**Background**

An assembly plant builds heavy valve units at benches laid out for a person who works with both hands. It runs and repairs its own machines. It needs a dual-arm industrial robot that takes over such a place with the benches left as they are.

**Goals**

- Hold 10 kg in each hand, gripper included, also when the power fails.
- Reach a bench 900 mm above the floor plate, 850 mm to each side of the centre line, with the tool facing straight down.
- Keep a hand still while its elbow moves out of the way.
- Serve stations on an arc of 300 degrees, with a half turn in 2 s when both hands are full.
- Turn a tool about its own axis at 350 degrees a second.
- Return to a taught point within 0.15 mm.
- Bring two 4 mm air lines and 12 wires to each tool, with nothing that can snag on parts.
- Let two fitters change any drive on site in one 8-hour shift, from at most six kinds of spare drive.

**Constraints**

- 300 robots a year.
- At most 250 kg, lifted by the plant's hoist.
- Floor plate: 550 mm square, eight M16 threads at (±140, ±220) and (±220, ±140) mm from its middle, and two 12 mm dowels 400 mm apart, 200 mm in front of the middle. The front bench comes to 200 mm from the centre of the arc.
- Tools fit the 63 mm bolt circle of ISO 9409-1 with six M6 screws, and are centred by two 6 mm dowels.
- An existing cabinet holds the motor amplifiers and the stop circuit: three-phase 200 V, 2.0 kVA.
- Indoors, 5 to 40 °C, oily dust, no washing down, two shifts.
- The maker is a machine builder that assembles by hand. Permanent moulds are open only for pieces under 0.5 kg.

## Design

**What the bench asks of the arms**

1. **Seven axes an arm, on a turning torso.** Six axes place a hand, but then fix the elbow. A seventh lets the elbow swing while the hand stays still. Fixed shoulders can't serve an arc of 300 degrees, so a waist axis turns both arms by ±170 degrees. That makes 15 axes.

2. **Links of 360, 360 and 155 mm.** The shoulders stand 1,200 mm above the floor plate and 265 mm from the centre line. With the tool down on the bench, the wrist is 585 mm out and 145 mm below the shoulder, which is 603 mm away. Two links of 300 mm would fall just short. Two of 360 mm leave the elbow bent by 66 degrees there, clear of the straight pose in which an arm loses a direction of motion.

**One kind of joint, fifteen times**

3. **A flat hollow drive in every axis.** Motors beside the joints, with belts, would be easier to reach, but would widen the arm and leave no straight way for the lines. So each drive stacks reducer, frameless motor, brake and encoder round an open bore.

4. **Strain wave reducers.** An error of 0.15 mm at 875 mm is 0.15 / 875 rad, or 0.6 arc minutes. A good planetary gear has more backlash than that. The reducer comes with a cross-roller bearing that carries the next link, so a bend joint needs support on one side only. A fork would need a second bearing and more width, and would close the side where the lines come out.

5. **Four sizes, set by the stretched arm.** The payload asks 98 N x 0.875 m = 86 N m of the shoulder. About 23 kg of arm, centred 0.4 m out, adds some 90. At the elbow the payload asks 98 x 0.515 = 50.5 N m, and some 10 kg of forearm at 0.3 m adds 29. Arm weights are estimates.

| Axes | Needed, N m | Rated / peak, N m | Reducer | Motor, W | Motor at full speed, rpm | Brake at the joint, N m |
|---|---|---|---|---|---|---|
| Waist | acceleration only | 300 / 841 | 40, 160:1 | 800 | 3,490 | 805 |
| S, L (shoulder) | about 175 | 178 / 459 | 32, 120:1 | 700 | 3,430 | 387 |
| E, U (elbow) | about 80 | 87 / 217 | 25, 120:1 | 400 | 3,430 | 194 |
| R, B (wrist) | about 18 | 48 / 107 | 20, 100:1 | 200 | 3,370 | 81 |
| T (tool) | 10, load 100 mm off axis | 24 / 73 | 20, 50:1 | 200 | 3,400 | 41 |

   The motors may run at 4,500 rpm. Size 25 at the shoulder would give half of what is needed. The tool axis has 50:1 because 100:1 would stop at 4,500 / 101 = 45 rpm, or 267 degrees a second. At the waist's peak, its twelve M6 screws on a 122 mm circle carry 841 / 0.061 / 12 = 1.15 kN each. At a friction of 0.15 that takes 7.7 kN of clamp. M6 screws of class 8.8 reach about 10 kN, but the scatter of a torque wrench can leave 6. Class 10.9 reaches 14.5 kN and leaves 9, so they have to be at least of that class. Their heads would then press on the cast aluminium with some 330 MPa, more than it bears, so they also need hard washers.

6. **A shaft that is pressed without loading its balls.** Two ball bearings sit in one bore of the aluminium frame. Their outer rings slide in with 0.03 mm of play and are bonded; their inner rings are pressed on the shaft. The front bearing goes on the bare shaft first. The shaft then enters the rear inner ring, which stands on a tube anvil.

**Lines that never leave the arm**

7. **Through each bore, then under a cover.** Hoses outside the arm would be simple to change, but they snag. Inside, a fixed guard tube keeps the lines off the spinning shaft. The narrowest guard tube is 16.2 mm wide at its mouths; a 6 mm power trunk and four 4 mm lines fill 38% of it. At each bend joint the lines leave the bore, turn under a screwed cover and pass a clamp. There the next drive has its own plug.

8. **Loose cores in a braided sleeve.** By estimate the joints S to B twist the harness by 390 to 600 degrees a metre, and the tool axis twists its three lines by about 1,000, too much for a jacketed cable. The shoulder motors' phases are 0.75 mm², at 3.6 / 0.75 = 4.8 A/mm².

**A body that stands close to the bench**

9. **A foot set back by 92.5 mm.** The bolt pattern leads to a foot 500 mm square. Centred under the waist it would reach 250 mm forward, into the bench. Set back, it reaches 157.5 mm. The column's front is nearly upright, and its back flares into the foot.

10. **Iron below, aluminium above.** Both loaded arms stretched forward tilt the waist with about 450 N m. On the column's top ring, 236 mm outside and 210 inside, that is under 1 MPa. Casting and stiffness set the 13 mm wall, not strength. Grey iron suits the part that doesn't move. The torso and links are aluminium A356, since the drives have to carry and accelerate them.

**Making**

- Pedestal, torso and six link shapes: sand cast, as the brief rules out permanent moulds for them. They have at least 1.2 degrees of draft, with 4 mm of stock on milled faces and 2.5 mm in the bores of the aluminium ones.
- Covers: injection-moulded ABS, six shapes, 600 of each a year, well under 0.5 kg. Gaskets: die-cut NBR.
- Frames, caps and collars: turned from 6061-T6. Output flanges of S, E and R: 7075-T6.
- Shafts: 42CrMo4, hardened and ground where seals run. Rotor yokes: C45, which carries the magnets' flux.
- Panel, lid, hatch, shoulder rings and clamps: laser-cut sheet.
- Bought: reducers, motor parts, brakes, code discs, bearings, seals, plugs and fittings.

**Assembly and service**

1. Build each drive on the bench: bearings and shaft, motor, brake, encoder, cap, reducer, guard tube. Run it in.
2. Bolt down the pedestal, then fit the waist drive and the torso. The torso's screws go in through the left shoulder's open bore.
3. Build each arm from the shoulder outward, seating each drive on a pilot and a ring of screws.
4. Thread the harness joint by joint, grease it, clamp it and plug in the drives.
5. Test earth, brakes and air, and sweep all axes. Then close the covers and store the zero positions.

To change an arm's drive, the fitters open its cover, unplug it, draw the lines back from the outer joints and unbolt the arm there. The harness plugs, 11 mm wide and up to 16 high, don't pass the wrist's 16.2 mm tubes, so there their contacts have to come out first. The tool's lines pass 4.3 mm holes in the flange, so the gripper's air fittings and wire plug have to come off them before they are drawn back.

**Check against the brief**

- 10 kg a hand: to be tested. S and L hold about 175 of 178 N m with the load's centre at the flange. A centre 100 mm further out adds 10 N m. That passes the rating of the shoulder's reducers, and also the elbow's, with 90 against 87 N m. But these ratings are for a full life at 2,000 rpm, and life falls with the cube of the load: (178 / 185)³ = 0.89, so steady work there costs about a tenth of it. The motors give their rated power at 3,000 rpm, or 314 rad/s. Through gears of 75% efficiency they can hold 700 / 314 x 120 x 0.75 = 200 N m at the shoulder and 400 / 314 x 120 x 0.75 = 115 N m at the elbow. The shoulder's 8% to spare rests on estimated arm weights, so the arm must be weighed, and its motors' heat measured with the load held at full stretch. The shoulder bearing's tilting load and the castings need a proof load.
- Held without power: the weakest margin is the shoulder's, 387 against 175 N m. To be tested with the payload.
- Reach: met, √(720² - 145²) + 265 = 970 mm to each side with the tool down on the bench, straight out from the shoulders. At 850 mm to the side the tool reaches 290 mm past the front bench's edge.
- Free elbow: met, except with the arm straight. With the hand 850 mm out on the bench, the elbow swings on a circle of 197 mm radius, as far as the bench and the axes' ranges let it.
- Arc: met, 340 degrees.
- Half turn in 2 s: to be tested. At 130 degrees a second it takes 1.4 s, plus 0.6 s to speed up and slow down. At 841 N m that allows about 230 kg m², but at full speed, 2.27 rad/s, this torque takes 841 x 2.27 / 0.75 = 2,500 W. The limit of 2.0 kVA leaves at most 2,000 x 0.75 / 2.27 = 660 N m there, or about 180 kg m², and less when other axes draw power too. The payloads at full stretch make 26, and the arms at least 20 more.
- Tool speed: met, 400 degrees a second.
- 0.15 mm: to be tested. One encoder period at the shoulder is 360 / (28 x 121) degrees, or 1.6 mm at the flange, so the reader must divide it finely.
- Lines to the tools: met. They end in the flange's holes without fittings, so the gripper has to bring its own. The harness's life under twist is to be tested.
- Spare drives: met, five kinds. The 8-hour change is to be tested. The waist is the worst case, as the left shoulder drive must come out first.
- Mass: met, 220 kg. Two M10 eyebolt threads lie under the top lid. They are cut in cast aluminium, so they need a proof lift.
- Plate, bench edge and tool pattern: met. The chest overhangs the bench's edge, but only higher than 150 mm above its top. The tool flange has no centring recess, so a tool with a spigot for one doesn't fit.
- 2.0 kVA: to be tested. The motors add up to 6.4 kW, so the controller has to add up what they draw, and slow all axes together before that passes 2.0 kVA. The model states the limit, but not yet this slowing, and the plant has to say whether its cabinet can keep it. The half turn has to be timed under this limit.
- Oily dust: to be tested. The arm covers have gaskets, and so have the connector panel and the torso's lid and hatch, which would let dust in all round if they lay on bare metal. Washers 0.8 mm thick round the screws of these three squeeze the 1 mm rubber by a fifth. In the tool flange, three 4 mm lines would fill only 3 x 4² / 13² = 28% of a shared 13 mm bore, so each has its own 4.3 mm hole. The harness's grease fills the 0.15 mm round it. The shoulder rings have no gaskets. Their gaps, like the open seams of the other joints, lead only to the reducers, which are bought with a rubber lip over the output bearing. Sockets and air fittings close their holes with flat metal faces alone. A run in oily dust has to show that the inside stays clean.
- 40 °C and two shifts: to be tested. The drives have no fan and lose their heat through the castings. A cold start at 5 °C, with the reducers' grease stiff, is to be tested too.
- Moulds: met. Only the covers have permanent moulds.
- Volume: not shown. 300 robots take 15 x 300 = 4,500 drives a year, built by hand, so the hours for each and the benches they need have to be worked out before release.

design.py (build123d, millimetres) builds the pieces and their assembly, and ends with product, the parts list, where each made piece names the folder of its shop programs. Part 1 of 3:

FILE: design.py
"""Dual-arm 15-axis robot: two 7-axis arms of 10 kg payload on a turning torso, each axis a flat hollow actuator."""
import math
from bisect import bisect
from collections import defaultdict
from dataclasses import dataclass
from functools import cache
from itertools import accumulate

from build123d import *


# ---------------------------------------------------------------- axes
WAIST_Z, SHOULDER_Z, SHOULDER_Y, SHOULDER_X = 880, 1200, -100, 265
UPPER_ARM, FOREARM, HAND = 360, 360, 155
AXES = "SLEURBT"
STEPS = (SHOULDER_X, 0, UPPER_ARM, 0, FOREARM, 0, HAND)  # along the arm to each link's origin
WAIST_POSE = 3
POSE = {"left": (40, -62, -2, -86, -3, 27, 0), "right": (-30, 60, 13, 110, 63, -90, 0)}  # from arms stretched sideways
# Each axis: range either way, degrees a second, actuator size, gear ratio, rated and peak N m.
# A rating is the reducer's, or the motor's through a gear of 75% efficiency where that is less.
DRIVES = {"waist": (170, 130, 40, 160, 300, 841), "S": (180, 170, 32, 120, 178, 459), "L": (110, 170, 32, 120, 178, 459), "E": (170, 170, 25, 120, 87, 217),
          "U": (135, 170, 25, 120, 87, 217), "R": (180, 200, 20, 100, 48, 107), "B": (110, 200, 20, 100, 48, 107), "T": (180, 400, 20, 50, 24, 73)}
PAYLOAD_KG = 10
SEAM, LEAD_IN = 1, 0.5  # gap between two links; chamfer at every fit
FIT, WIDE_FIT, GROUND_FIT = 0.04, 0.1, 0.02  # play of a pilot under and over 100 across and of a ground one, off its shaft
PRESS, BOND = 0.012, 0.03  # interference of inner rings and keys; gap for the compound that holds outer rings in warm aluminium
STOCK, BORE_STOCK, DRAFT = 4, 2.5, 1.2  # cast on milled faces and in bores; degrees of draft in sand
LEAN = math.tan(math.radians(DRAFT))
PITCH = {3: 0.5, 4: 0.7, 5: 0.8, 6: 1, 8: 1.25, 10: 1.5, 16: 2}
CLEAR = {3: 3.4, 4: 4.5, 5: 5.5, 6: 6.6, 16: 18}
HEAD = {3: (5.5, 2.5), 4: (7, 3), 5: (8.5, 4), 6: (10, 5), 16: (24, 14)}  # ISO 4762: head, key
LENGTHS = (6, 8, 10, 12, 16, 20, 25, 30, 35, 40, 45, 50)


# ---------------------------------------------------------------- actuators
@dataclass(frozen=True)
class Actuator:
    """z = 0 is the face that the frame's flange sits on, the output looks along +z, and the leads leave toward +x."""
    d: float  # reducer and flange
    ring_pcd: float
    ring_h: float
    screw: int
    out_d: float  # circular spline
    out_pcd: float
    length: float  # of the reducer
    flex_d: float
    wave_h: float
    flange: float
    frame_d: float
    shaft: float
    bore: float
    bearing: int
    bearing_d: float
    stator_d: float
    gap_d: float
    stator_l: float
    brake_l: float
    watts: int
    brake_nm: float
    lead_d: float  # the motor's three-core lead
    grams: tuple  # reducer, stator, magnets, brake

    top = property(lambda a: a.flange + a.length)  # the output face
    wave_z = property(lambda a: a.top - 1.5 - a.wave_h)
    hub_z = property(lambda a: a.wave_z - WAVE_WEB - 1)
    seat_z = property(lambda a: a.hub_z - 2 * BEARING_W - SEAL_W)
    rotor_z = property(lambda a: -a.stator_l - 1)
    frame_z = property(lambda a: a.rotor_z - 9)
    brake_z = property(lambda a: a.rotor_z - 1 - a.brake_l)
    cap_z = property(lambda a: a.brake_z - CAP_L)
    cap_pcd = property(lambda a: (a.frame_d + a.stator_d) / 2)
    wave_pcd = property(lambda a: a.shaft + 7)
    magnet_d = property(lambda a: a.gap_d - 6)
    tube_d = property(lambda a: a.bore - 1)
    lead_r = property(lambda a: a.stator_d / 2 - 5)
    board_in = property(lambda a: a.shaft / 2 + 3.5)
    board_out = property(lambda a: min(a.stator_d / 2 - 1, a.board_in + 20))
    board_pcd = property(lambda a: 2 * a.board_out - 9.5)
    disc_d = property(lambda a: a.shaft + 20)
    earth_x = property(lambda a: math.sqrt(a.cap_pcd ** 2 / 4 - EARTH_SCREW_Y ** 2))
    hub_end = property(lambda a: a.brake_z - DISC_Z - DISC_T - HUB_L)
    key_z = property(lambda a: a.rotor_z - 7 + KEY_L / 2)


SIZES = {20: Actuator(90, 84, 16, 3, 70, 62, 28.5, 50, 7.5, 5, 78, 25, 20, 6805, 37, 66, 44, 16, 14, 200, 0.8, 3.5, (810, 190, 35, 260)),
         25: Actuator(110, 102, 20, 4, 85, 77, 34, 62, 8.5, 6, 94, 30, 25, 6806, 42, 82, 54, 19, 15, 400, 1.6, 4, (1310, 360, 55, 420)),
         32: Actuator(142, 132, 25, 5, 110, 100, 42, 81, 11, 7, 122, 40, 33, 6808, 52, 110, 72, 24, 17, 700, 3.2, 4.5, (2940, 830, 95, 850)),
         40: Actuator(170, 158, 28, 6, 135, 122, 49, 100, 13, 8, 146, 50, 43, 6810, 65, 134, 88, 30, 20, 800, 5, 4.5, (5100, 1540, 150, 1500))}
BEARING_W, SEAL_W, AIR_GAP, WAVE_WEB, NOSE = 7, 4, 0.4, 4, 5  # NOSE: the shaft beyond the output face
CAP_L, CAP_WEB, CAP_BOSS, TUBE_WALL = 15, 2.5, 2, 1
TUBE_SKIM, TUBE_PILOT_L = 0.3, 4  # a guard tube's end is faced and turned under its raw size, and stands square on a shoulder in the cap
KEY_W, KEY_L, KEY_DEPTH = 3, 18, 1.5
SLEEVE_WALL, SLEEVE_NOSE = 3, 1.5  # of a yoke: over its keyway, and where it bears on the inner ring
BRIM_PILOT, DIAPHRAGM_GAP = 2, 0.5  # a frame centres the flexspline in the bore of its brim, and stands clear of all that flexes
BOARD_T, BOARD_LIFT, BOARD_GAP, DISC_Z, DISC_T, HUB_L = 1.6, 2, 32, 6, 1, 5  # BOARD_GAP: degrees left open each side of the leads
DISC_PLAY = 0.3  # of the glass code disc, off its hub's sleeve: room to centre the track, and for the warm aluminium to grow
PILOT_L, SOCKET_L = 6, 16  # a link's grip on a circular spline and on a frame
LEAD_D, LEAD_BEND, LEAD_SLOT, GROMMET_LIP = 2.5, 9, (-4, 4, 8), 0.7  # LEAD_D: of a brake and an encoder; the slot in a cap: y from, y to, width
LEAD_PLAY, GROMMET_LIP_T = 1, 1  # LEAD_PLAY: of a motor's lead in its brake's hole, and of the thickest in the grommet
LEADS = {"earth": 9, "motor": 3, "brake": -1, "encoder": -4}  # y where each leaves the cap
EARTH_D, EARTH_SCREW_Y, LUG_T, LUG_H = 1.6, 15, 0.8, 3
BUSH_WALL, BUSH_L, BUSH_LIP = 0.4, 4, 0.6  # in both mouths of a guard tube
DUST_LIP = 1  # height of the rubber lip over an output bearing; it is drawn 0.05 off the ring that turns
RING_ANGLES = range(15, 360, 30)
UNIT_ANGLES, MOUNT_ANGLES = (0, 180), [a for a in range(0, 360, 30) if a % 180]
CAP_ANGLES, WAVE_ANGLES, BOARD_ANGLES = (60, 180, 300), (45, 135, 225, 315), (85, 315)
BOARD_PLUG = 5  # from the board's outer edge
# Output flanges of the twist joints: web, screw, bolt circle, spigot, angles of the bolts from the cover's side.
FLANGES = {32: (9, 6, 190, 158, (10, 28, 82, 110, 138, 166)), 25: (8, 5, 100, 56, (20, 108, 136, 165)), 20: (7, 4, 82, 44, (15, 105, 135, 165))}
FLANGE_FLOOR = {32: 8, 25: 8, 20: 6}  # what the link's bolts pass through
BELL_Z, BELL_T, BELL_D = 20, 10, 208  # the shoulder's flange reaches back round its reducer

# ---------------------------------------------------------------- wrist
TOOL_D, TOOL_T, TOOL_PCD, TOOL_SCREW, TOOL_DOWEL = 80, 12, 63, 6, 6  # bolt circle, thread and pin of ISO 9409-1-63
COLLAR_D, COLLAR_STEP, COLLAR_NECK, COLLAR_L, COLLAR_PCD = 106, 15, 94, 30.5, 100
COLLAR_ANGLES = [22.5 + a for a in range(0, 360, 45)]
TOOL_LINE_PCD, TOOL_LINE_HOLE = 6.4, 4.3  # of the three lines through the tool flange

# ---------------------------------------------------------------- pedestal
FOOT, FOOT_Y, FOOT_T, FOOT_CORNER, FOOT_LAND = 500, 92.5, 23, 105, 20  # FOOT_LAND: height of the milled bolt seats
FOOT_BOLTS = [(a * u, FOOT_Y + b * v) for a in (1, -1) for b in (-1, 1) for u, v in ((140, 220), (220, 140))]
FOOT_DOWELS, FOOT_DOWEL_D, EARTH_STUD = [(200, -107.5), (-200, -107.5)], 12, (174, -98)
ANCHOR_L, WASHER_T = 40, 3
FOOT_DIAGONAL = 330  # the corners are milled where x + y from the foot's middle passes this
COLUMN = [(FOOT_T - 3, 211), (120, 197), (220, 179), (320, 162), (420, 145), (520, 133), (620, 126), (750, 121.5), (WAIST_Z + STOCK, 118)]  # z, radius; its front is straight, and leans by the draft
COLUMN_WALL, COLUMN_FILLET, DECK_T = 13, 19, 22
PANEL_Y, PANEL_Z, PANEL_W, PANEL_H, PANEL_T, PANEL_RIM = 284, 156, 130, 212, 5, 12
PANEL_SCREWS = [(a * (PANEL_W / 2 - 6), b * (PANEL_H / 2 - 6)) for a in (1, -1) for b in (1, 0, -1)]
MAIN_SOCKETS, MAIN_SOCKET = [(x, -58) for x in (-39, -13, 13, 39)], (18, 44, 58)  # width, height, screw spacing
AIR_INLETS, AIR_INLET_D, AIR_PORT, AIR_PORT_PITCH = [(x, y) for y in (-6, 22) for x in (-32, 0, 32)], 20, 16.662, 1.337  # Rc 3/8 ports
USER_SOCKETS, USER_SOCKET_D = [(x, 50) for x in (-32, 0, 32)], 14
SOCKET_DEPTH, PORT_L, AIR_PLUG_L = 18, 10, 9
BATTERY, BATTERY_Y, STRAP_SCREW = (52, 28, 15), 78, 34

# ---------------------------------------------------------------- torso
CHEST_R, CHEST_END_R, CHEST_X, CHEST_BORE, TORSO_WALL, TORSO_FLOOR, NECK_BLEND = 120, 117, 123, 216, 8, 14, 22
NECK = [(WAIST_Z - STOCK + SEAM, 118, -118, 118, 2, 2), (950, 118, -119, 118, 2, 2), (1005, 118, -128, 119, 2.1, 2.2), (1050, 117, -145, 120, 2.3, 2.6), (1095, 114, -172, 116, 2.4, 3), (1150, 108, -196, 103, 2.5, 3.2),
        (1220, 104, -200, 70, 2.7, 3.2), (1275, 100, -186, 24, 2.8, 3.2), (1304, 93, -168, -8, 2.8, 3), (1320, 82, -157, -30, 2.8, 3), (1334, 66, -147, -47, 3, 3)]  # z, half width, front, back, fullness behind and in front
CROWN_Z, CROWN_Y, CROWN_T, LID, LID_OPENING, LID_T = 1330, -97, 14, (104, 72, 22), (64, 40, 14), 2
LID_SCREWS = [(a * 38, b * 25) for a in (1, -1) for b in (1, -1)]
EYES, EYE_THREAD = [(way * 45, 0) for way in (1, -1)], 10  # threads under the lid for the DIN 580 eyebolts that the robot is lifted by
SHOULDER_SEAT, SKIRT_BORE = 78, 218
CHEST_PLUG_X, CHEST_PLUG_D, CHEST_PLUG_HOLE, CHEST_PLUG_Y = 36, 34, 26, -218
RING_T, RING_IN, RING_OUT, RING_PCD, RING_SPLIT, RING_ANGLES_HALF = 2, 87.5, 116, 225, 3, (-78, -26, 26, 78)
HATCH_AT, HATCH_TILT, HATCH_D, HATCH_OPENING, HATCH_PCD, HATCH_BAR = (0, 72, 1236), 35, 136, 108, 123, 24  # service hatch in the back, with a bar for the plugs so far below it
HATCH_PLUG_X, HATCH_SOCKET, HATCH_AIR = 25, (0, -37), [(-15, 37), (15, 37)]


# ---------------------------------------------------------------- arm castings and covers
@dataclass(frozen=True)
class Plan:
    """A keyhole outline: a circle round the bend axis, and a straight tail along x."""
    r: float
    half: float
    length: float
    corner: float
    waist: float
    screws: tuple  # x, y and outward direction of the cover's screws on one side


PLANS = {"Underarm": Plan(84, 60, 128, 16, 110, ((-70, 29, 157), (-16, 74, 102), (52, 60, 62), (119, 36, 0))),
         "Shoulder": Plan(84, 62, 134, 16, 110, ((-70, 29, 157), (-16, 74, 102), (52, 61, 62), (125, 38, 0))),
         "Elbow": Plan(64, 51, 136, 12, 90, ((-46, 32, 145), (4, 56, 86), (64, 43, 90), (126, 41, 45))),
         "Forearm": Plan(64, 50, 134, 12, 90, ((-46, 32, 145), (4, 56, 86), (64, 42, 90), (124, 40, 45))),
         "Inner wrist": Plan(52, 35, 122, 10, 28, ((-45, 0, 180), (0, 45, 90), (101, 27, 90))),
         "Wrist": Plan(52, 52, 68, 14, 0, ((-44, 0, 180), (0, 44, 90), (57, 41, 45)))}
# Along each cover: x, height, fullness.
DOMES = {"Underarm": ((0, 21, 2.6), (50, 21, 2.6), (95, 21, 3), (127, 17, 3.5)),
         "Shoulder": ((0, 32, 2.2), (50, 30, 2.3), (95, 24, 2.8), (133, 18, 3.5)),
         "Elbow": ((0, 27, 2.1), (50, 25, 2.1), (95, 24, 2.1), (135, 21, 2.2)),
         "Forearm": ((0, 22, 2.3), (50, 22, 2.4), (95, 21, 2.6), (133, 16, 3)),
         "Inner wrist": ((0, 21, 2.4), (50, 21, 2.8), (85, 19, 2.8), (121, 15, 3)),
         "Wrist": ((0, 25, 2.3), (25, 24, 2.4), (45, 22, 2.8), (67, 18, 3.2))}
FACET = (136, 8, 27)  # the flat on the elbow cover's tail: x, height there, slope
COVER_INSET, COVER_WALL, COVER_SEAT, COVER_POCKET, COVER_SCREW = 1, 3, 4.5, 9, 4
GASKET_T, GASKET_SET, GASKET_W, GASKET_EAR = 1, 0.8, 5, 6
COVER_STOP, GASKET_HOLE = 7, 7.4  # under each screw the cover stands on the link, and so squeezes its gasket by a fifth
GASKET_WASHER = (4.3, 9)  # bore and outside of the washers on which the panel, lid and hatch stand likewise; they are as thick as GASKET_SET


@dataclass(frozen=True)
class Link:
    """An arm casting. Its bend axis is z, its twist axis x, and its cover lies on top."""
    cover: str
    bend: int  # sizes of the two actuators
    twist: int
    root: bool  # it sits on the bend joint's output and holds the twist actuator; else the other way round
    seam: float  # z of the barrel's face toward the other link
    under: float  # z of the tail's underside, and its fall to the sides
    fall: float
    rim: float  # z of the cover's face, and how far that is milled along x
    rim_end: float
    face: float  # x of the twist joint's face
    collar: tuple  # x, radius
    nose: tuple  # x, half width, bottom, top, fullness above and below
    room: tuple  # likewise
    window: tuple  # x from, x to, half width, bottom
    plug_x: float
    pads: tuple  # x, y, z of the zero-mark pads
    ports: tuple  # x, y, z of the grease ports; they end in the room round the reducer, which is bought greased
    turn: tuple  # from the piece to its link's frame
    bead: float = 0  # how far the barrel's foot stands out
    deck: float = 8
    arch: float = 0  # how far the harness rises over its saddle, to clear the screw heads
    swing: float = 0  # radius that is milled free round the bend axis, where the other link's barrel passes with its zero-mark pads
    blend: float = 0  # radius in which the tail meets a collar that has no nose

    plan = property(lambda k: PLANS[k.cover])
    bend_at = property(lambda k: Plane((0, 0, k.seam - SEAM * k.root), (1, 0, 0), (0, 0, 1 if k.root else -1)))
    twist_at = property(lambda k: Plane((k.face + (0 if k.root else BELL_Z + BELL_T if k.twist == 32 else SEAM), 0, 0), (0, 0, 1), (1 if k.root else -1, 0, 0)))
    twist_axis = Plane((0, 0, 0), (0, 0, 1), (1, 0, 0))
    rim_at = property(lambda k: Plane.XY.offset(k.rim))


LINKS = {
    "Shoulder link": Link("Underarm", 32, 32, False, -2, 0, 3, 72, 129, SHOULDER_X - SHOULDER_SEAT - BELL_Z - BELL_T,
                          ((91, 0), (94, 86), (144, 86), (146, BELL_D / 2), (157, BELL_D / 2)), (),
                          ((100, 58, -58, 58, 2, 2), (104, 71, -71, 71, 2, 2), (112, 78, -78, 78, 2, 2), (130, 80, -80, 80, 2, 2), (150, 80, -80, 80, 2, 2)),
                          (94, 121, 26, 30), 79, (), (), (0, 180, 0), blend=10),
    "Upper arm root": Link("Shoulder", 32, 25, True, 3, 4, 2, 70, 150, 172, ((156, 0), (158, 61), (164, 67), (172, 67)),
                           ((88, 14, -30, 50, 4, 2.5), (92, 32, -50, 62, 4, 2.5), (100, 48, -60, 74, 5, 2.4), (110, 59, -64, 80, 6, 2.1), (120, 64, -64, 80, 6, 2), (130, 64, -64, 73, 4.5, 2), (140, 64, -64, 65, 2.7, 2), (152, 64, -64, 64, 2.05, 2), (166, 64, -64, 64, 2, 2)),
                           ((95, 18, -36, 40, 3, 2.5), (102, 39, -53, 50, 3, 2.4), (112, 52, -57, 56, 3, 2.1), (124, 57, -57, 57, 2.6, 2), (140, 57, -57, 57, 2, 2), (156, 57, -57, 57, 2, 2)),
                           (88, 124, 28, 20), 70, (), ((-4, 84, 50),), (0, 0, 0)),
    "Upper arm end": Link("Elbow", 25, 25, False, -4, 4, 13, 58, 137, 187, ((127, 0), (129, 53), (147, 65), (177, 65), (180, 67), (187, 67)),
                          ((58, 20, -2, 30, 2, 2.5), (78, 23, -3, 34, 2, 2), (98, 27, -16, 38, 2, 2), (116, 36, -33, 40, 2, 2), (134, 42, -42, 42, 2, 2)),
                          ((98, 16, -7, 24, 2, 2), (108, 23, -17, 28, 2, 2), (120, 29, -28, 30, 2, 2), (131, 31, -31, 31, 2, 2)),
                          (90, 129.5, 23, 14), 75, (), ((160, 65, 0),), (0, 0, 180)),
    "Forearm root": Link("Forearm", 25, 20, True, 5, 8, 8, 50, 137, 207, ((192, 0), (194, 51), (200, 57), (207, 57)),
                         ((84, 6, -26, 30, 3, 2.5), (90, 13, -41, 34, 3, 2.6), (102, 24, -49, 42, 3, 2.7), (116, 38, -53, 52, 3.5, 2.5), (128, 49, -54, 56, 4, 2.2), (138, 54, -54, 55, 2.8, 2), (150, 54, -54, 54, 2.1, 2), (165, 54, -54, 54, 2, 2), (202, 54, -54, 54, 2, 2)),
                         ((94, 7, -32, 28, 3, 2.6), (104, 18, -42, 34, 3, 2.7), (118, 31, -46, 40, 3, 2.5), (130, 42, -47, 44, 2.6, 2.2), (142, 47, -47, 47, 2.1, 2), (165, 47, -47, 47, 2, 2), (191, 47, -47, 47, 2, 2)),
                         (86, 125, 22, 20), 73, ((166, 54, 0),), ((-20, 61, 30),), (180, 0, 0), bead=2, arch=5),
    "Forearm end": Link("Inner wrist", 20, 20, False, -3, 5, 12, 50, 123, 152, ((102, 0), (104, 46), (110, 52), (143, 52), (147, 56), (152, 56)),
                        ((44, 26, -1, 30, 2, 3), (60, 25, -2, 32, 2, 2.4), (76, 27, -15, 33, 2, 2), (92, 32, -29, 34, 2, 2), (108, 35, -35, 35, 2, 2)),
                        ((78, 15, -7, 24, 2, 2), (86, 20, -15, 25, 2, 2), (96, 24, -23, 25, 2, 2), (105, 25, -25, 25, 2, 2)),
                        (70, 104, 16, 14), 57, ((0, 50.2, 34),), ((126, 52, 0),), (0, 180, 0)),
    "Wrist housing": Link("Wrist", 20, 20, True, 4, 5, 2, 46, 70, 111.5, ((98, 0), (99, 50), (105, 56), (111.5, 56)),
                          ((53.5, 36, -40, 44, 4, 2.3), (55.5, 45, -48, 52, 4, 2.2), (60, 51, -52, 56, 4.5, 2.1), (66, 53, -53, 55, 3.6, 2), (75, 53, -53, 53, 2.4, 2), (87, 53, -53, 53, 2, 2), (107, 53, -53, 53, 2, 2)),
                          ((59, 39, -39, 42, 2.2, 2), (64, 44, -44, 44, 2.2, 2), (72, 46, -46, 46, 2, 2), (95.5, 46, -46, 46, 2, 2)),
                          (55, 63.5, 17, 8.5), 29, ((82, 53, -4),), ((-4, 52, 18),), (0, 0, 0), deck=5, swing=54.5),
}
DRUM_EDGE, TAIL_EDGE = 21, 9  # the rounds on the shoulder link's collar and along its tail's lower edges
BLEND_CORE = (0.2, 60, 100, 20)  # the blend runs round a section this far inside the tail: its top, and the radii of its keel and upper corners
WRIST_POCKET = (26, 57.5)  # diameter and floor of the room in which the tool's lines turn into the last actuator
LINK_WALL, BLEND, DECK_POCKET, PORT, PORT_BOSS, SEAT_CUTTER, SEAT_WIDTH = 8, 3, 10, 8, 2.5, 63, 8  # bolt seats are swept by a disc cutter

# ---------------------------------------------------------------- harness
PLUG, BLOCK_W, SADDLE_T, SADDLE_L, SADDLE_SCREW = (18, 11, 15), 16, 1, 10, 19
PAD_T, PAD_SET = 1.5, 1  # the foam between a plug and its saddle, free and fitted
LANES = {"power": ((8, 5.5), 4.2, 1.8), "signal": ((0, 3.5), 1, -3), "red hose": ((4.5, 12.5), -1, 3.2), "blue hose": ((0, 12.5), -4.8, 1), "user": ((0, 8), -3.4, -3)}  # y and z under a saddle; place across and up in the smallest bore
TOOL_LINES = {"user": 0, "blue hose": 1, "red hose": 2}  # their order in the wrist housing and the flange
BRANCHES = {"power": (-5.5, 10), "signal": (-4.5, 5)}  # y and z where each trunk's branch meets a plug
LEAD_LANES = {"earth": (-11.5, 11.5), "motor": (-8, 7.5), "brake": (-8, 11.5), "encoder": (-4.5, 11.5)}  # y and z on a plug
POWER_D, BRANCH_D, LINE_D = {40: 11, 32: 10, 25: 8, 20: 6}, {32: 5, 25: 4.5, 20: 4}, 4  # the power trunk by the actuator that it passes through, its branch by the one that it feeds
BEND_R, POWER_R = {32: 23, 25: 20, 20: 16}, {32: 31, 25: 25, 20: 19}  # bends of the thin lines and of the power trunk, likewise
MOTOR_BEND = 3.2  # the bends of a motor's lead, in its diameters
BLOCKS = {20: "Hose block", 25: "Hose block, 8 mm", 32: "Hose block, 10 mm"}  # by the actuator that the trunk goes on to

UP = (Align.CENTER, Align.CENTER, Align.MIN)
DOWN = (Align.CENTER, Align.CENTER, Align.MAX)


# ---------------------------------------------------------------- lofted bodies
def section(x, half, low, high, n_high, n_low, draft):
    """The outline across x: widest at z = 0, a superellipse above and below; with low = 0 it is closed by a straight line."""
    edges = []
    for height, power in ((high, n_high), (low, n_low)):
        if not height:
            edges.append(Edge.make_line((x, half, 0), (x, -half, 0)))
            continue
        lean = min(draft * abs(height), 0.6 * half)
        turns = [k * math.pi / 400 for k in range(401)]
        rise = [abs(math.sin(t)) ** (2 / power) if 0 < k < 400 else 0 for k, t in enumerate(turns)]
        fine = [Vector(x, (half - lean * r) * math.copysign(abs(math.cos(t)) ** (2 / power), math.cos(t)), height * r) for t, r in zip(turns, rise)]
        run = [0, *accumulate((b - a).length for a, b in zip(fine, fine[1:]))]
        spots = [(bisect(run, s := run[-1] * k / 12) - 1, s) for k in range(1, 12)]
        points = [fine[0], *(fine[i] + (fine[i + 1] - fine[i]) * ((s - run[i]) / (run[i + 1] - run[i])) for i, s in spots), fine[-1]]
        ways = [Vector(0, -lean, way * height).normalized() * (run[-1] / 12) for way in (1, -1)]
        edges.append(Edge.make_spline(points, ways, parameters=list(range(13)), scale=False))
    return Wire(edges)


def even(rows, count):
    """Rows at even steps, on curves that pass through the given ones and never overshoot them."""
    steps = [math.hypot(b[0] - a[0], max(abs(v - u) for u, v in zip(a[1:4], b[1:4]))) for a, b in zip(rows, rows[1:])]
    rates = [[(v - u) / h for u, v in zip(a, b)] for a, b, h in zip(rows, rows[1:], steps)]
    slopes = [rates[0], *([2 * p * q / (p + q) if p * q > 0 else 0 for p, q in zip(a, b)] for a, b in zip(rates, rates[1:])), rates[-1]]
    out = []
    for i in range(count):
        s, k = i * sum(steps) / (count - 1), 0
        while k < len(steps) - 1 and s > steps[k]:
            s, k = s - steps[k], k + 1
        t, h = s / steps[k], steps[k]
        out.append([(1 + 2 * t) * (1 - t) ** 2 * a + t * (1 - t) ** 2 * h * p + t * t * (3 - 2 * t) * b + t * t * (t - 1) * h * q for a, b, p, q in zip(rows[k], rows[k + 1], slopes[k], slopes[k + 1])])
    return out


def body(rows, draft=0.0, count=20, at=Plane.XY):
    """A smooth solid along x through rows of (x, half width, bottom, top, fullness above, fullness below)."""
    rows = even(rows, count)
    near = [(rows[max(k - 1, 0)], rows[min(k + 1, count - 1)]) for k in range(count)]
    steep = [min(math.hypot(1, (b[1] - a[1]) / (b[0] - a[0])), 4) for a, b in near]
    return Solid.make_loft([at * section(*row, math.tan(math.radians(draft)) * s) for row, s in zip(rows, steep)])


def upright(rows, wall=0):
    """A smooth solid along z through rows of (z, half width, front, back, fullness behind, fullness in front); with wall, the room in it."""
    along = Plane((0, 0, 0), (0, 0, 1), (0, 1, 0))
    return Solid.make_loft([along.offset((front + back) / 2) * section(z, half - wall, (front - back) / 2 + wall, (back - front) / 2 - wall, *n, 0) for z, half, front, back, *n in even(rows, 24)])


# ---------------------------------------------------------------- sketches and features
def keyhole(plan, inset=0):
    r, half, length, crown = plan.r - inset, plan.half - inset, plan.length - inset, 1.5
    with BuildSketch() as outline:
        Circle(r)
        with BuildLine():
            Polyline((length - crown, half), (0, half), (0, -half), (length - crown, -half))
            ThreePointArc((length - crown, -half), (length, 0), (length - crown, half))
        make_face()
        fillet(outline.vertices().filter_by(lambda v: v.X > length - 2 * crown), max(plan.corner - inset, 4))
        if plan.waist:
            fillet(outline.vertices().filter_by(lambda v: v.X > 1 and abs(math.hypot(v.X, v.Y) - r) < 1e-3), plan.waist + inset)
    return outline.sketch


def half_width(plan, x):
    """Of a keyhole's waist and tail at x."""
    meet = math.sqrt((plan.r + plan.waist) ** 2 - (plan.half + plan.waist) ** 2)
    if x >= meet:
        return plan.half
    if x > meet * plan.r / (plan.r + plan.waist):
        return plan.half + plan.waist - math.sqrt(plan.waist ** 2 - (meet - x) ** 2)
    return math.sqrt(plan.r ** 2 - x * x)


def chamfered(points):
    """A closed outline of (radius, height) points; a third number chamfers that corner."""
    out = []
    for before, (r, z, *cut), after in zip(points[-1:] + points, points, points[1:] + points[:1]):
        for other in (before, after) if cut else ():
            t = cut[0] / math.hypot(other[0] - r, other[1] - z)
            out.append((r + (other[0] - r) * t, z + (other[1] - z) * t))
        out += [] if cut else [(r, z)]
    return out


def spun(points, at=Plane.XY):
    """The solid of revolution about a plane's normal through (radius, height) points."""
    with BuildPart() as solid:
        with BuildSketch(Plane.XZ):
            with BuildLine():
                Polyline(chamfered(points), close=True)
            make_face()
        revolve(axis=Axis.Z)
    return solid.part.moved(at.location)


def ring(inner, outer, low, high, edge=0.0):
    """The outline of a plain ring, from its diameters."""
    return [(d / 2, z, *[edge] * bool(edge)) for d, z in ((inner, low), (outer, low), (outer, high), (inner, high))]


def rod(d, low, high, at=Plane.XY):
    return Solid.make_cylinder(d / 2, abs(high - low), at.offset(min(low, high)))


def slab(x, y, z, at=Plane.XY):
    """A box between two values on each axis."""
    return Solid.make_box(x[1] - x[0], y[1] - y[0], z[1] - z[0]).moved(at.location * Pos(x[0], y[0], z[0]))


def drafted(low, high, at):
    """The room between two faces that close in by the draft to both sides of a plane's y = 0; low and high lie along its z."""
    wide = 130
    with BuildPart() as room:
        with BuildSketch(Plane(at.origin, at.y_dir, at.x_dir)):
            with BuildLine():
                Polyline((0, low), (wide, low + wide * LEAN), (wide, high - wide * LEAN), (0, high), (-wide, high - wide * LEAN), (-wide, low + wide * LEAN), close=True)
            make_face()
        extrude(amount=300, both=True)
    return room.part


def polar(pcd, angles):
    return [(pcd / 2 * math.cos(math.radians(a)), pcd / 2 * math.sin(math.radians(a))) for a in angles]


def mirrored(points):
    """Each point on the +y side, and its twin on the other."""
    return [(p[0], s * p[1], *p[2:]) for p in points for s in ((1, -1) if p[1] else (1,))]


def flipped(at, z=0):
    """The plane at that height, looking the other way."""
    return Plane(at.offset(z).origin, at.x_dir, -at.z_dir)


def screw_length(d, grip):
    """The shortest stock screw that goes 1.5 diameters into its thread."""
    return next(length for length in LENGTHS if length >= grip + 1.5 * d)


@dataclass(frozen=True)
class Holes:
    """Equal holes that start on a plane and run against its normal. thread: the tapped depth; sink: diameter and depth of a counterbore."""
    name: str
    at: Plane
    points: list
    d: float
    depth: float
    thread: float = 0
    sink: tuple = ()
    reamed: bool = False

    drill = property(lambda h: round((h.d - PITCH[h.d]) * 10 + 0.01) / 10 if h.thread else h.d)

    def places(self, lift=0):
        return [self.at.location * Pos(x, y, lift) for x, y in self.points]


def tapped(name, at, points, d, grip):
    """Blind threads for screws that pass through grip first."""
    thread = screw_length(d, grip) - grip + 1.5 * PITCH[d]
    return Holes(name, at, points, d, thread + 2 * PITCH[d], thread)


def drill(*patterns):
    """Cuts holes in the part that is being built."""
    for holes in patterns:
        steps = [holes.sink] * bool(holes.sink) + [(holes.d, holes.thread)] * (0 < holes.thread < holes.depth) + [(holes.d if holes.thread == holes.depth else holes.drill, holes.depth)]
        outline, last = [(0, 0.5)], 0.5
        for d, depth in steps:
            outline += [(d / 2, last), (d / 2, last := -depth)]
        with Locations(*holes.places()):
            add(spun(outline + [(0, last)]), mode=Mode.SUBTRACT)


# ---------------------------------------------------------------- covers and gaskets
@cache
def dome(name, wall=0):
    """A cover's outer body, or with wall the room under it; both reach a little below z = 0."""
    plan, heights = PLANS[name], DOMES[name]
    inset, edge, sink = COVER_INSET + wall, plan.corner - COVER_INSET - wall, 1 if wall else 0.5
    r, end = plan.r - inset, plan.length - inset

    def row(x, half, top=1, drop=0):
        k = min(max(bisect([h[0] for h in heights], x) - 1, 0), len(heights) - 2)
        t = min(max((x - heights[k][0]) / (heights[k + 1][0] - heights[k][0]), 0), 1)
        height, n = (a + (b - a) * t for a, b in zip(heights[k][1:], heights[k + 1][1:]))
        return x, half, 0, (height - wall + sink) * top - drop, n, 2

    arc = [(f, math.sqrt(1 - f * f)) for f in (0.12, 0.25, 0.4, 0.55, 0.7, 0.82, 0.92, 0.98, 1)]
    rows = [row(-r * back, r * f, top=f ** 0.85) for f, back in arc]
    rows += [row(x, half_width(plan, x) - COVER_INSET - wall * math.hypot(1, half_width(plan, x + 1) - half_width(plan, x))) for x in range(10, int(end - edge) - 5, 10)]
    rows += [row(end - edge + edge * on, plan.half - inset - edge * (1 - f), drop=edge * (1 - f) * 0.8) for f, on in arc[:1:-2]]
    rows.append(row(end, plan.half - inset - edge * 0.85, drop=edge * 0.85))
    with BuildPart() as solid:
        add(body(rows, draft=2, count=36, at=Plane.XY.offset(-sink)))
        for x, turn in ((end, 0), (-rows[0][0], 180)):  # draft on both ends
            add(slab((-0.1, 9), (-80, 80), (-3, 40), Plane(Rot(0, 0, turn) * Pos(x, 0, -sink) * Rot(0, -1.5, 0))), mode=Mode.SUBTRACT)
        if name == "Elbow":
            x, height, slope = FACET
            add(slab((-80, 20), (-80, 80), (-wall, 40), Plane(Pos(x, 0, height) * Rot(0, slope, 0))), mode=Mode.SUBTRACT)
    return solid.part


def cover_screws(name):
    return [Pos(x, y) * Rot(0, 0, math.copysign(way, y)) for x, y, way in mirrored(PLANS[name].screws)]


def scallops(name, width, z):
    """A drafted slot from each of a cover's screws out to its edge."""
    with BuildPart() as slots:
        with BuildSketch(Plane.XY.offset(z)):
            with Locations(*cover_screws(name)):
                SlotCenterPoint((10, 0), (0, 0), width)
        extrude(amount=26, taper=-3)
    return slots.part


@cache
def cover_outside(name):
    with BuildPart() as outside:
        add(dome(name))
        add(scallops(name, COVER_POCKET, COVER_SEAT), mode=Mode.SUBTRACT)
    return outside.part


@cache
def cover_room(name):
    with BuildPart() as room:
        add(dome(name, COVER_WALL))
        add(scallops(name, COVER_POCKET + 4, -2), mode=Mode.SUBTRACT)
    return room.part


def cover_pin():
    """A screw's hole, with draft."""
    return spun([(0, -1), (CLEAR[COVER_SCREW] / 2 + 0.15, -1), (CLEAR[COVER_SCREW] / 2, COVER_SEAT), (0, COVER_SEAT)])


def cover_stop():
    return spun([(0, -GASKET_SET), (COVER_STOP / 2 - 0.05, -GASKET_SET), (COVER_STOP / 2, 0), (0, 0)])


def make_cover(name):
    with BuildPart() as cover:
        add(cover_outside(name))
        add(cover_room(name), mode=Mode.SUBTRACT)
        Box(400, 400, 5, align=DOWN, mode=Mode.SUBTRACT)
        with Locations(*cover_screws(name)):
            add(cover_stop())
            add(cover_pin(), mode=Mode.SUBTRACT)
    return cover.part


def make_gasket(name):
    plan = PLANS[name]
    with BuildPart() as gasket:
        with BuildSketch(mode=Mode.PRIVATE) as window:
            add(keyhole(plan, COVER_INSET + GASKET_W))
            with Locations(*cover_screws(name)):
                Circle(GASKET_EAR, mode=Mode.SUBTRACT)
            offset(amount=-1)
            offset(amount=1)
        with BuildSketch():
            add(keyhole(plan, COVER_INSET))
            add(window.sketch, mode=Mode.SUBTRACT)
            with Locations(*cover_screws(name)):
                Circle(GASKET_HOLE / 2, mode=Mode.SUBTRACT)
        extrude(amount=GASKET_T)
    return gasket.part


# ---------------------------------------------------------------- the two faces of a joint
def socket_outline(a):
    """The bore that takes an actuator's frame."""
    r = a.frame_d / 2
    return [(0, 1), (r + LEAD_IN + 1, 1), (r, -LEAD_IN), (r, -SOCKET_L - 1), (0, -SOCKET_L - 1)]


def socket_holes(a, at):
    return tapped("ACTUATOR SCREWS", at, polar(a.ring_pcd, MOUNT_ANGLES), a.screw, a.flange + a.ring_h)


def cup_steps(a, floor):
    """The bores that take a reducer, its circular spline and the output seal, and the cable way: diameter and height of each."""
    return [(a.d + 2, a.top - PILOT_L), (a.out_d, a.top), (a.bearing_d, a.top + SEAL_W), (a.shaft + 2, floor + 1)]


def stepped(steps, start, leads=()):
    """The outline of bores that narrow upward from start; those numbered in leads get a lead-in."""
    outline = [(0, start)]
    for k, (d, z) in enumerate(steps):
        outline += [(d / 2 + LEAD_IN, start), (d / 2, start + LEAD_IN)] if k in leads else [(d / 2, start)]
        outline.append((d / 2, start := z))
    return outline + [(0, start)]


def output_holes(a, at, floor, sunk=False):
    """For the screws into a circular spline, from the far side of a floor."""
    sink = (HEAD[a.screw][0] + 1, a.screw + 0.3) if sunk else ()
    return Holes("OUTPUT SCREWS", at.offset(floor), polar(a.out_pcd, RING_ANGLES), CLEAR[a.screw], floor - a.top + 1.5, sink=sink)


def flange_points(size):
    _, _, pcd, _, angles = FLANGES[size]
    return mirrored(polar(pcd, angles))


def flange_face(size):
    """Height of the face of an output flange that the next link sits on."""
    return BELL_Z + BELL_T if size == 32 else SIZES[size].top + FLANGES[size][0]


# ---------------------------------------------------------------- arm castings
def blend_section(link):
    """The part of a tail's section that is blended into its collar."""
    (inset, top, keel, upper), half = BLEND_CORE, link.plan.half
    with BuildSketch() as outline:
        Polygon((0, link.under + inset), (half, link.under + link.fall + inset), (half, top), (-half, top), (-half, link.under + link.fall + inset), align=None)
        for level, radius in ((2, upper), (1, TAIL_EDGE), (0, keel)):
            fillet(outline.vertices().group_by(Axis.Y)[level], radius)
    return outline.sketch


@cache
def link_casting(name):
    """A link's outer body as it is cast, with stock on its three faces."""
    link = LINKS[name]
    plan, top, foot = link.plan, link.rim + STOCK, link.seam - STOCK
    with BuildPart() as tail:
        with BuildSketch(Plane.XY.offset(link.under - 1)):
            add(keyhole(plan))
        extrude(amount=top - link.under + 1)
        with BuildSketch(Plane.YZ):
            with BuildLine():
                wide = plan.r + 2
                edge = link.under + link.fall * wide / plan.half
                Polyline((0, link.under), (wide, edge), (wide, top + 9), (-wide, top + 9), (-wide, edge), close=True)
            make_face()
        extrude(amount=2 * plan.length, both=True, mode=Mode.INTERSECT)
        if link.blend:
            fillet(tail.edges().filter_by(lambda e: e.bounding_box().max.Z < link.under + 2 * link.fall and abs(e.center().Y) > 1), TAIL_EDGE)
    with BuildPart() as casting:
        add(tail.part)
        add(rod(2 * plan.r + 0.4, foot, top))
        if link.bead:
            add(spun([(0, foot), (plan.r + link.bead, foot), (plan.r + link.bead, link.seam + 13), (plan.r - 3, link.seam + 21), (0, link.seam + 21)]))
        add(drafted(foot + 0.1, top - 0.1, Plane.XY), mode=Mode.INTERSECT)
        if link.nose:
            with BuildPart():
                add(body(link.nose))
                add(drafted(link.nose[0][0] + 0.1, 2 * link.face, link.twist_axis), mode=Mode.INTERSECT)
                if link.rim > link.collar[-1][1]:
                    add(drafted(-top, top - 0.3, Plane.XY), mode=Mode.INTERSECT)
        with BuildPart() as collar:
            add(spun([*((r, x) for x, r in link.collar[:-1]), (link.collar[-1][1], link.face + STOCK + 1), (0, link.face + STOCK + 1)], Plane.YZ))
            if link.blend:
                fillet(collar.edges().filter_by(GeomType.CIRCLE).sort_by(Axis.X)[0], DRUM_EDGE)
                with BuildSketch(Plane.YZ.offset(link.collar[0][0])):
                    add(blend_section(link))
                extrude(amount=2 * link.blend, both=True)
                fillet(collar.edges(Select.NEW), link.blend)
            add(drafted(0, link.face + STOCK, link.twist_axis), mode=Mode.INTERSECT)
        if link.root:
            fillet(casting.edges(Select.NEW), 2 * BLEND)
        for x, y, z in mirrored(link.pads):
            side = Plane((x, y, z), (1, 0, 0) if x else (0, 0, 1), (0, y, 0))
            with BuildSketch(side.offset(-6)):
                RectangleRounded(34 if x else 26, 19, 6)
            extrude(amount=6 + PORT_BOSS, taper=12)
            if x:
                fillet(casting.edges(Select.NEW), BLEND)
            with BuildSketch(side.offset(0.5)):
                SlotOverall(20 if x else 14, 4)
            extrude(amount=3, taper=-12, mode=Mode.SUBTRACT)
        for x, y, z in mirrored(link.ports):
            with BuildSketch(Plane((x, y, z), (1, 0, 0), (0, y, 0)).offset(-8)):
                Circle(10.5)
            extrude(amount=8 + PORT_BOSS, taper=12)
            fillet(casting.edges(Select.NEW), BLEND)
    return casting.part


def floor_height(link):
    """Of a root's floor over its reducer, above the actuator's seat."""
    return min(link.rim - link.seam + SEAM, SIZES[link.bend].top + DECK_POCKET)


@cache
def link_room(name):
    """What the core leaves open in a link."""
    link = LINKS[name]
    plan, bend, twist, ceiling = link.plan, SIZES[link.bend], SIZES[link.twist], link.rim - link.deck
    with BuildPart() as room:
        add(body(link.room, count=12))
        add(slab((0, link.rim_end + 6), (-99, 99), (ceiling, 99)), mode=Mode.SUBTRACT)
        with BuildPart(mode=Mode.PRIVATE) as tail:
            low = max(link.under + link.fall + 6, link.seam + SOCKET_L * (not link.root))
            with BuildSketch(Plane.XY.offset(low)):
                add(keyhole(plan, LINK_WALL))
            extrude(amount=ceiling - low - 0.5)
            add(slab((link.window[1] - 1, 200), (-99, 99), (0, 99)), mode=Mode.SUBTRACT)
            if link.root:
                add(rod(2 * plan.r + 1, 0, 99), mode=Mode.SUBTRACT)
        if plan.waist:
            add(tail.part)
        with Locations(*[Pos(0, 0, link.rim - 14) * place for place in cover_screws(link.cover)]):
            add(rod(13, 0, 20), mode=Mode.SUBTRACT)
        start, end, half, bottom = link.window
        with BuildPart() as well:
            with BuildSketch(Plane(((start + end) / 2, 0, bottom))):
                RectangleRounded(end - start, 2 * half, 4)
            extrude(amount=ceiling - bottom)
            fillet(well.edges().group_by(Axis.Z)[0], 3.5)
        with BuildSketch(Plane(((start + end) / 2 - 2, 0, ceiling - 6))):
            RectangleRounded(end - start + 5, 2 * half + 1, 4)
        extrude(amount=link.deck + 6 + 2 * STOCK)
        if name == "Wrist housing":
            add(rod(*WRIST_POCKET, link.room[1][0], Plane.YZ))
        if link.root:
            add(spun(stepped([(d - 2 * BORE_STOCK, z - BORE_STOCK) for d, z in cup_steps(bend, 0)[:2]], -2 * STOCK), link.bend_at))
            if link.bend == 32:
                add(spun(ring(bend.out_d + 12, bend.d - 6, bend.top - 12, bend.top + 9), link.bend_at))
            add(rod(twist.frame_d - 2 * BORE_STOCK, -SOCKET_L - 3, 2 * STOCK, link.twist_at))
        else:
            r = bend.frame_d / 2
            add(spun([(0, 2 * STOCK), (r - BORE_STOCK, 2 * STOCK), (r - BORE_STOCK, -SOCKET_L), (r + 1.5, -SOCKET_L), (r + 1.5, link.seam - link.rim - 2 * STOCK), (0, link.seam - link.rim - 2 * STOCK)], link.bend_at))
            spigot, face = FLANGES[link.twist][3] - 2 * BORE_STOCK, flange_face(link.twist)
            add(spun(stepped([(twist.d + 2 - 2 * BORE_STOCK, face - BORE_STOCK)] * (link.twist < 32) + [(spigot, face + 14)], face * (link.twist == 32) - 2 * STOCK), link.twist_at))
    return room.part


def link_holes(name):
    link = LINKS[name]
    bend, twist = SIZES[link.bend], SIZES[link.twist]
    holes = {"cover": tapped("COVER SCREWS", link.rim_at, [p[:2] for p in mirrored(link.plan.screws)], COVER_SCREW, COVER_SEAT + GASKET_SET),
             "saddle": tapped("SADDLE SCREWS", link.rim_at, mirrored([(link.plug_x, SADDLE_SCREW)]), 3, SADDLE_T)}
    if link.root:
        holes["output"] = output_holes(bend, link.bend_at, floor_height(link), sunk=link.bend == 20)
        holes["socket"] = socket_holes(twist, link.twist_at)
    else:
        d = FLANGES[link.twist][1]
        holes["socket"] = socket_holes(bend, link.bend_at)
        holes["flange"] = Holes("FLANGE BOLTS", flipped(link.twist_at, flange_face(link.twist)), flange_points(link.twist), CLEAR[d], FLANGE_FLOOR[link.twist] + 1.5)
    if name == "Wrist housing":
        holes["collar"] = tapped("COLLAR SCREWS", link.twist_at, polar(COLLAR_PCD, COLLAR_ANGLES), 3, COLLAR_STEP)
    for x, y, z in mirrored(link.ports):
        holes["port" + "-+"[y > 0]] = Holes("GREASE PORT", Plane((x, y, z), (1, 0, 0), (0, y, 0)).offset(PORT_BOSS), [(0, 0)], PORT, 20, 20)
    return holes


def seat_sweep(link):
    """Radius of the disc cutter's path round a cup's bolt seats, the angle from the cover's side at which it starts, and its plane."""
    _, d, pcd, _, angles = FLANGES[link.twist]
    at = link.twist_at.offset(flange_face(link.twist) + FLANGE_FLOOR[link.twist])
    return (pcd - HEAD[d][0] + SEAT_CUTTER) / 2 - 1.5, 0 if link.twist == 32 else angles[1], at

def make_link(name):
    link, holes = LINKS[name], link_holes(name)
    plan, bend, twist = link.plan, SIZES[link.bend], SIZES[link.twist]
    with BuildPart() as part:
        add(link_casting(name))
        add(link_room(name), mode=Mode.SUBTRACT)
        # the three faces
        add(slab((-200, link.rim_end), (-150, 150), (link.rim, 150)), mode=Mode.SUBTRACT)
        add(rod(2 * (plan.r + link.bead + 1), link.seam - 9, link.seam), mode=Mode.SUBTRACT)
        add(rod(300, link.face, link.face + 20, Plane.YZ), mode=Mode.SUBTRACT)
        if link.swing:
            add(rod(2 * link.swing, -99, link.seam), mode=Mode.SUBTRACT)
        if link.root:
            floor = floor_height(link)
            add(spun(stepped(cup_steps(bend, floor), 0, (1, 2)), link.bend_at), mode=Mode.SUBTRACT)
            add(rod(bend.out_d + 4, floor, floor + 20, link.bend_at), mode=Mode.SUBTRACT)
            add(spun(socket_outline(twist), link.twist_at), mode=Mode.SUBTRACT)
        else:
            add(spun(socket_outline(bend), link.bend_at), mode=Mode.SUBTRACT)
            face, spigot = flange_face(link.twist), FLANGES[link.twist][3]
            steps = [(twist.d + 2, face), (spigot, face + 11)] if link.twist < 32 else [(spigot, face + 8)]
            add(spun(stepped(steps, 0 if link.twist < 32 else face, (len(steps) - 1,)), link.twist_at), mode=Mode.SUBTRACT)
            # seats of the flange bolts, outside and under the cover
            path, start, at = seat_sweep(link)
            with BuildSketch(at):
                if start:
                    SlotArc(Edge.make_circle(path, start_angle=start, end_angle=360 - start), SEAT_CUTTER)
                else:
                    Circle(path + SEAT_CUTTER / 2)
                    Circle(path - SEAT_CUTTER / 2, mode=Mode.SUBTRACT)
            extrude(amount=SEAT_WIDTH, mode=Mode.SUBTRACT)
            if start:
                with BuildSketch(Plane((at.origin.X - 6, 0, FLANGES[link.twist][2] / 2 - 10))):
                    RectangleRounded(12, 2 * link.window[2] + 6, 3.5)
                extrude(amount=40, mode=Mode.SUBTRACT)
        drill(*holes.values())
    return part.part


# ---------------------------------------------------------------- pedestal
PANEL = Plane((0, PANEL_Y, PANEL_Z), (-1, 0, 0), (0, 1, 0))
PANEL_SEAT = PANEL.offset(GASKET_SET)  # the panel's back, on its gasket
WAIST = Plane((0, 0, WAIST_Z), (0, 1, 0), (0, 0, 1))


def column_centre(z, r):
    top, top_r = COLUMN[-1]
    return 0, r - top_r - (top - z) * LEAN, z


FOOT_CENTRE, FOOT_OPENING = Plane((*column_centre(*COLUMN[0])[:2], 0)), 2 * (COLUMN[0][1] - COLUMN_WALL - 4)


def column(wall=0):
    with BuildPart() as cone:
        for z, r in even(COLUMN, 14):
            with BuildSketch(Plane(column_centre(z, r), (0, -1, 0), (0, 0, 1))):
                Circle(r - wall)
        loft()
    return cone.part


@cache
def pedestal_casting():
    with BuildPart() as casting:
        with BuildSketch(Plane((0, FOOT_Y, -STOCK))):
            RectangleRounded(FOOT, FOOT, FOOT_CORNER)
        extrude(amount=FOOT_T + STOCK, taper=2)
        fillet(casting.edges().group_by(Axis.Z)[-1], 2)
        add(column())
        fillet(casting.edges(Select.NEW), COLUMN_FILLET)
        # the boss for the connector panel
        with BuildPart() as boss:
            with BuildSketch(Plane((0, PANEL_Y - 66, FOOT_T - 2))):
                RectangleRounded(PANEL_W + 22, 149, 10)
            extrude(amount=PANEL_Z + PANEL_H / 2 + 8 - FOOT_T, taper=1.2)
            fillet(boss.edges().group_by(Axis.Z)[-1], 3)
    return casting.part


@cache
def pedestal_room():
    a = SIZES[40]
    with BuildPart() as room:
        add(column(COLUMN_WALL))
        add(slab((-200, 200), (-200, 200), (WAIST_Z - DECK_T, WAIST_Z + 9)), mode=Mode.SUBTRACT)
        add(rod(a.frame_d - 2 * STOCK, WAIST_Z - DECK_T - 1, WAIST_Z + 2 * STOCK))
        add(rod(FOOT_OPENING, -2 * STOCK, FOOT_T, FOOT_CENTRE))
        with BuildSketch(PANEL.offset(-130)):
            RectangleRounded(PANEL_W - 2 * PANEL_RIM, PANEL_H - 2 * PANEL_RIM, 5)
        extrude(amount=142)
    return room.part


def pedestal_holes():
    land = Plane.XY.offset(FOOT_LAND)
    return {"foot": Holes("FOOT BOLTS", land, FOOT_BOLTS, CLEAR[16], FOOT_LAND + 1), "dowel": Holes("FOOT DOWELS", land, FOOT_DOWELS, FOOT_DOWEL_D, FOOT_LAND + 2, reamed=True),
            "earth": Holes("EARTH STUD", land, [EARTH_STUD], 10, FOOT_LAND + 7, FOOT_LAND + 7), "socket": socket_holes(SIZES[40], WAIST),
            "panel": tapped("PANEL SCREWS", PANEL, PANEL_SCREWS, 4, PANEL_T + GASKET_SET)}


def make_pedestal():
    a = SIZES[40]
    with BuildPart() as pedestal:
        add(pedestal_casting())
        add(pedestal_room(), mode=Mode.SUBTRACT)
        Box(900, 900, 20, align=DOWN, mode=Mode.SUBTRACT)
        add(rod(300, 0, 20, WAIST), mode=Mode.SUBTRACT)
        add(spun(socket_outline(a), WAIST), mode=Mode.SUBTRACT)
        add(rod(a.frame_d, -DECK_T - 1, -1, WAIST), mode=Mode.SUBTRACT)
        add(slab((-99, 99), (-PANEL_H / 2 - 2, 200), (0, 20), PANEL), mode=Mode.SUBTRACT)
        with Locations((0, FOOT_Y, FOOT_LAND)):
            with PolarLocations(FOOT_DIAGONAL / math.sqrt(2), 4, start_angle=45):
                Box(100, 320, 20, align=(Align.MIN, Align.CENTER, Align.MIN), mode=Mode.SUBTRACT)
        drill(*pedestal_holes().values())
    return pedestal.part


def make_connector_panel():
    width, height, _ = MAIN_SOCKET
    with BuildPart() as panel:
        with BuildSketch():
            RectangleRounded(PANEL_W, PANEL_H, 6)
            with Locations(*PANEL_SCREWS):
                Circle(CLEAR[4] / 2, mode=Mode.SUBTRACT)
            with Locations(*MAIN_SOCKETS):
                RectangleRounded(width + 0.6, height + 0.6, 2, mode=Mode.SUBTRACT)
            with Locations(*AIR_INLETS):
                Circle(AIR_INLET_D / 2 + 0.2, mode=Mode.SUBTRACT)
            with Locations(*USER_SOCKETS):
                Circle(USER_SOCKET_D / 2 + 0.2, mode=Mode.SUBTRACT)
        extrude(amount=PANEL_T)
        drill(panel_holes())
    return panel.part


def panel_holes():
    points = [(x, y + way * MAIN_SOCKET[2] / 2) for x, y in MAIN_SOCKETS for way in (1, -1)] + [(way * STRAP_SCREW, BATTERY_Y) for way in (1, -1)]
    return Holes("SOCKET AND STRAP SCREWS", Plane.XY.offset(PANEL_T), points, 3, PANEL_T + 2.5, PANEL_T + 2.5)


# ---------------------------------------------------------------- torso
CHEST = [Plane((0, SHOULDER_Y, SHOULDER_Z), (0, 0, 1), (way, 0, 0)) for way in (1, -1)]
CROWN = Plane((0, CROWN_Y, CROWN_Z))
HATCH = Plane(HATCH_AT, (-1, 0, 0), (0, math.cos(math.radians(HATCH_TILT)), math.sin(math.radians(HATCH_TILT))))
BREAST = Plane((0, CHEST_PLUG_Y, SHOULDER_Z), (1, 0, 0), (0, -1, 0))
LID_SEAT, HATCH_SEAT = CROWN.offset(GASKET_SET), HATCH.offset(GASKET_SET)  # the plates' backs, on their gaskets


@cache
def torso_casting():
    end = CHEST_X + STOCK
    with BuildPart() as casting:
        add(spun([(0, -end), (CHEST_END_R, -end), (CHEST_R, 0), (CHEST_END_R, end), (0, end)], CHEST[0]))
        with BuildPart():
            add(upright(NECK))
            add(drafted(NECK[0][0] + 0.1, NECK[-1][0] - 0.1, Plane.XY.rotated((0, 0, 90))), mode=Mode.INTERSECT)
        fillet(casting.edges(Select.NEW), NECK_BLEND)
        with BuildPart():
            add(spun([(0, STOCK + 1), (HATCH_D / 2 + 1, STOCK + 1), (HATCH_D / 2 + 11, -42), (0, -42)], HATCH))
            add(drafted(-50, STOCK, Plane(HATCH.origin, HATCH.y_dir, HATCH.z_dir)), mode=Mode.INTERSECT)
        fillet(casting.edges(Select.NEW), 8)
    return casting.part


@cache
def torso_room():
    waist, shoulder = SIZES[40], SIZES[32]
    floor, web = WAIST_Z + waist.top + TORSO_FLOOR, SHOULDER_SEAT - SOCKET_L
    with BuildPart() as room:
        add(upright(NECK, TORSO_WALL + 1))
        add(slab((-200, 200), (-300, 200), (800, floor)), mode=Mode.SUBTRACT)
        add(slab((-200, 200), (-300, 200), (CROWN_Z - CROWN_T, CROWN_Z + 20)), mode=Mode.SUBTRACT)
        add(rod(CHEST_BORE + 4, -web, web, CHEST[0]))
        for side in CHEST:
            add(rod(2 * CHEST_END_R, web, CHEST_X + 9, side), mode=Mode.SUBTRACT)
            add(spun([(0, web - 1), (shoulder.frame_d / 2 - BORE_STOCK, web - 1), (shoulder.frame_d / 2 - BORE_STOCK, SHOULDER_SEAT + BORE_STOCK), (shoulder.d / 2 + 4, SHOULDER_SEAT + BORE_STOCK),
                      (shoulder.d / 2 + 12, SHOULDER_SEAT - 5), (CHEST_BORE / 2, SHOULDER_SEAT - 5, 4), (CHEST_BORE / 2, CHEST_X + 2 * STOCK), (0, CHEST_X + 2 * STOCK)], side))
        add(spun([(0, -2 * STOCK), (SKIRT_BORE / 2, -2 * STOCK), (SKIRT_BORE / 2, waist.top + 3, 5), (waist.d / 2 + 2, waist.top + 3), (waist.d / 2 - 9, waist.top - PILOT_L - BORE_STOCK), (waist.out_d / 2 - BORE_STOCK, waist.top - PILOT_L - BORE_STOCK),
                  (waist.out_d / 2 - BORE_STOCK, waist.top - BORE_STOCK), (waist.shaft / 2 - 2, waist.top - BORE_STOCK), (waist.shaft / 2 - 2, waist.top + TORSO_FLOOR + 2), (0, waist.top + TORSO_FLOOR + 2)], WAIST))
        with BuildSketch(CROWN.offset(-24)):
            RectangleRounded(*LID_OPENING)
        extrude(amount=24 + 2 * STOCK)
        add(spun(ring(HATCH_OPENING, HATCH_D + 2, -14, 9), HATCH), mode=Mode.SUBTRACT)
        add(rod(HATCH_OPENING, -HATCH_BAR - 12, 2 * STOCK, HATCH))
        add(slab((-110, 110), (-12, 12), (-HATCH_BAR - 9, -HATCH_BAR + BORE_STOCK), HATCH), mode=Mode.SUBTRACT)
    return room.part


def hatch_plug(way):
    """Where an arm's plug sits on the bar behind the hatch; its x runs up the slope."""
    return HATCH.location * Pos(-way * HATCH_PLUG_X, 0, -HATCH_BAR) * Rot(0, 0, 90)


def torso_holes():
    waist = SIZES[40]
    holes = {"output": Holes("WAIST SCREWS", flipped(WAIST, waist.top), polar(waist.out_pcd, RING_ANGLES), CLEAR[waist.screw], TORSO_FLOOR + 1.5),
             "lid": tapped("LID SCREWS", CROWN, LID_SCREWS, 4, LID_T + GASKET_SET), "hatch": tapped("HATCH SCREWS", HATCH, polar(HATCH_PCD, range(0, 360, 60)), 4, LID_T + GASKET_SET),
             "saddle": tapped("SADDLE SCREWS", HATCH.offset(-HATCH_BAR), [(way * HATCH_PLUG_X + s * SADDLE_SCREW, 0) for way in (1, -1) for s in (1, -1)], 3, SADDLE_T),
             "eyes": Holes("LIFTING EYES", CROWN, EYES, EYE_THREAD, CROWN_T + 2, CROWN_T + 2),
             "plugs": Holes("CHEST PLUGS", BREAST, [(way * CHEST_PLUG_X, 0) for way in (1, -1)], CHEST_PLUG_HOLE, 12)}
    for side, at in zip(POSE, CHEST):
        holes[side + " socket"] = socket_holes(SIZES[32], at.offset(SHOULDER_SEAT))
        holes[side + " ring"] = tapped("RING SCREWS", at.offset(CHEST_X), polar(RING_PCD, [half + a for half in (90, 270) for a in RING_ANGLES_HALF]), 3, RING_T)
    return holes


def make_torso():
    waist, shoulder = SIZES[40], SIZES[32]
    with BuildPart() as torso:
        add(torso_casting())
        add(torso_room(), mode=Mode.SUBTRACT)
        add(rod(300, -20, SEAM, WAIST), mode=Mode.SUBTRACT)
        add(spun(stepped(cup_steps(waist, waist.top + TORSO_FLOOR), 0, (1, 2)), WAIST), mode=Mode.SUBTRACT)
        for side in CHEST:
            add(rod(300, CHEST_X, CHEST_X + 20, side), mode=Mode.SUBTRACT)
            add(rod(shoulder.d + 24, SHOULDER_SEAT, SHOULDER_SEAT + 9, side), mode=Mode.SUBTRACT)
            add(spun(socket_outline(shoulder), side.offset(SHOULDER_SEAT)), mode=Mode.SUBTRACT)
        add(rod(300, 0, 20, CROWN), mode=Mode.SUBTRACT)
        add(rod(HATCH_D + 10, 0, 9, HATCH), mode=Mode.SUBTRACT)
        add(rod(HATCH_OPENING - 4, -HATCH_BAR, -HATCH_BAR + 9, HATCH), mode=Mode.SUBTRACT)
        for way in (1, -1):
            add(rod(CHEST_PLUG_D + 1, 0, 9, Plane(BREAST.location * Pos(way * CHEST_PLUG_X, 0))), mode=Mode.SUBTRACT)
        drill(*torso_holes().values())
    return torso.part


def make_shoulder_ring():
    with BuildPart() as half:
        with BuildSketch():
            Circle(RING_OUT)
            Circle(RING_IN, mode=Mode.SUBTRACT)
            split(bisect_by=Plane.YZ.offset(RING_SPLIT / 2))
            with Locations(*polar(RING_PCD, RING_ANGLES_HALF)):
                Circle(CLEAR[3] / 2, mode=Mode.SUBTRACT)
        extrude(amount=RING_T)
    return half.part


def make_top_lid():
    with BuildPart() as lid:
        with BuildSketch():
            RectangleRounded(*LID)
            with Locations(*LID_SCREWS):
                Circle(CLEAR[4] / 2, mode=Mode.SUBTRACT)
        extrude(amount=LID_T)
    return lid.part
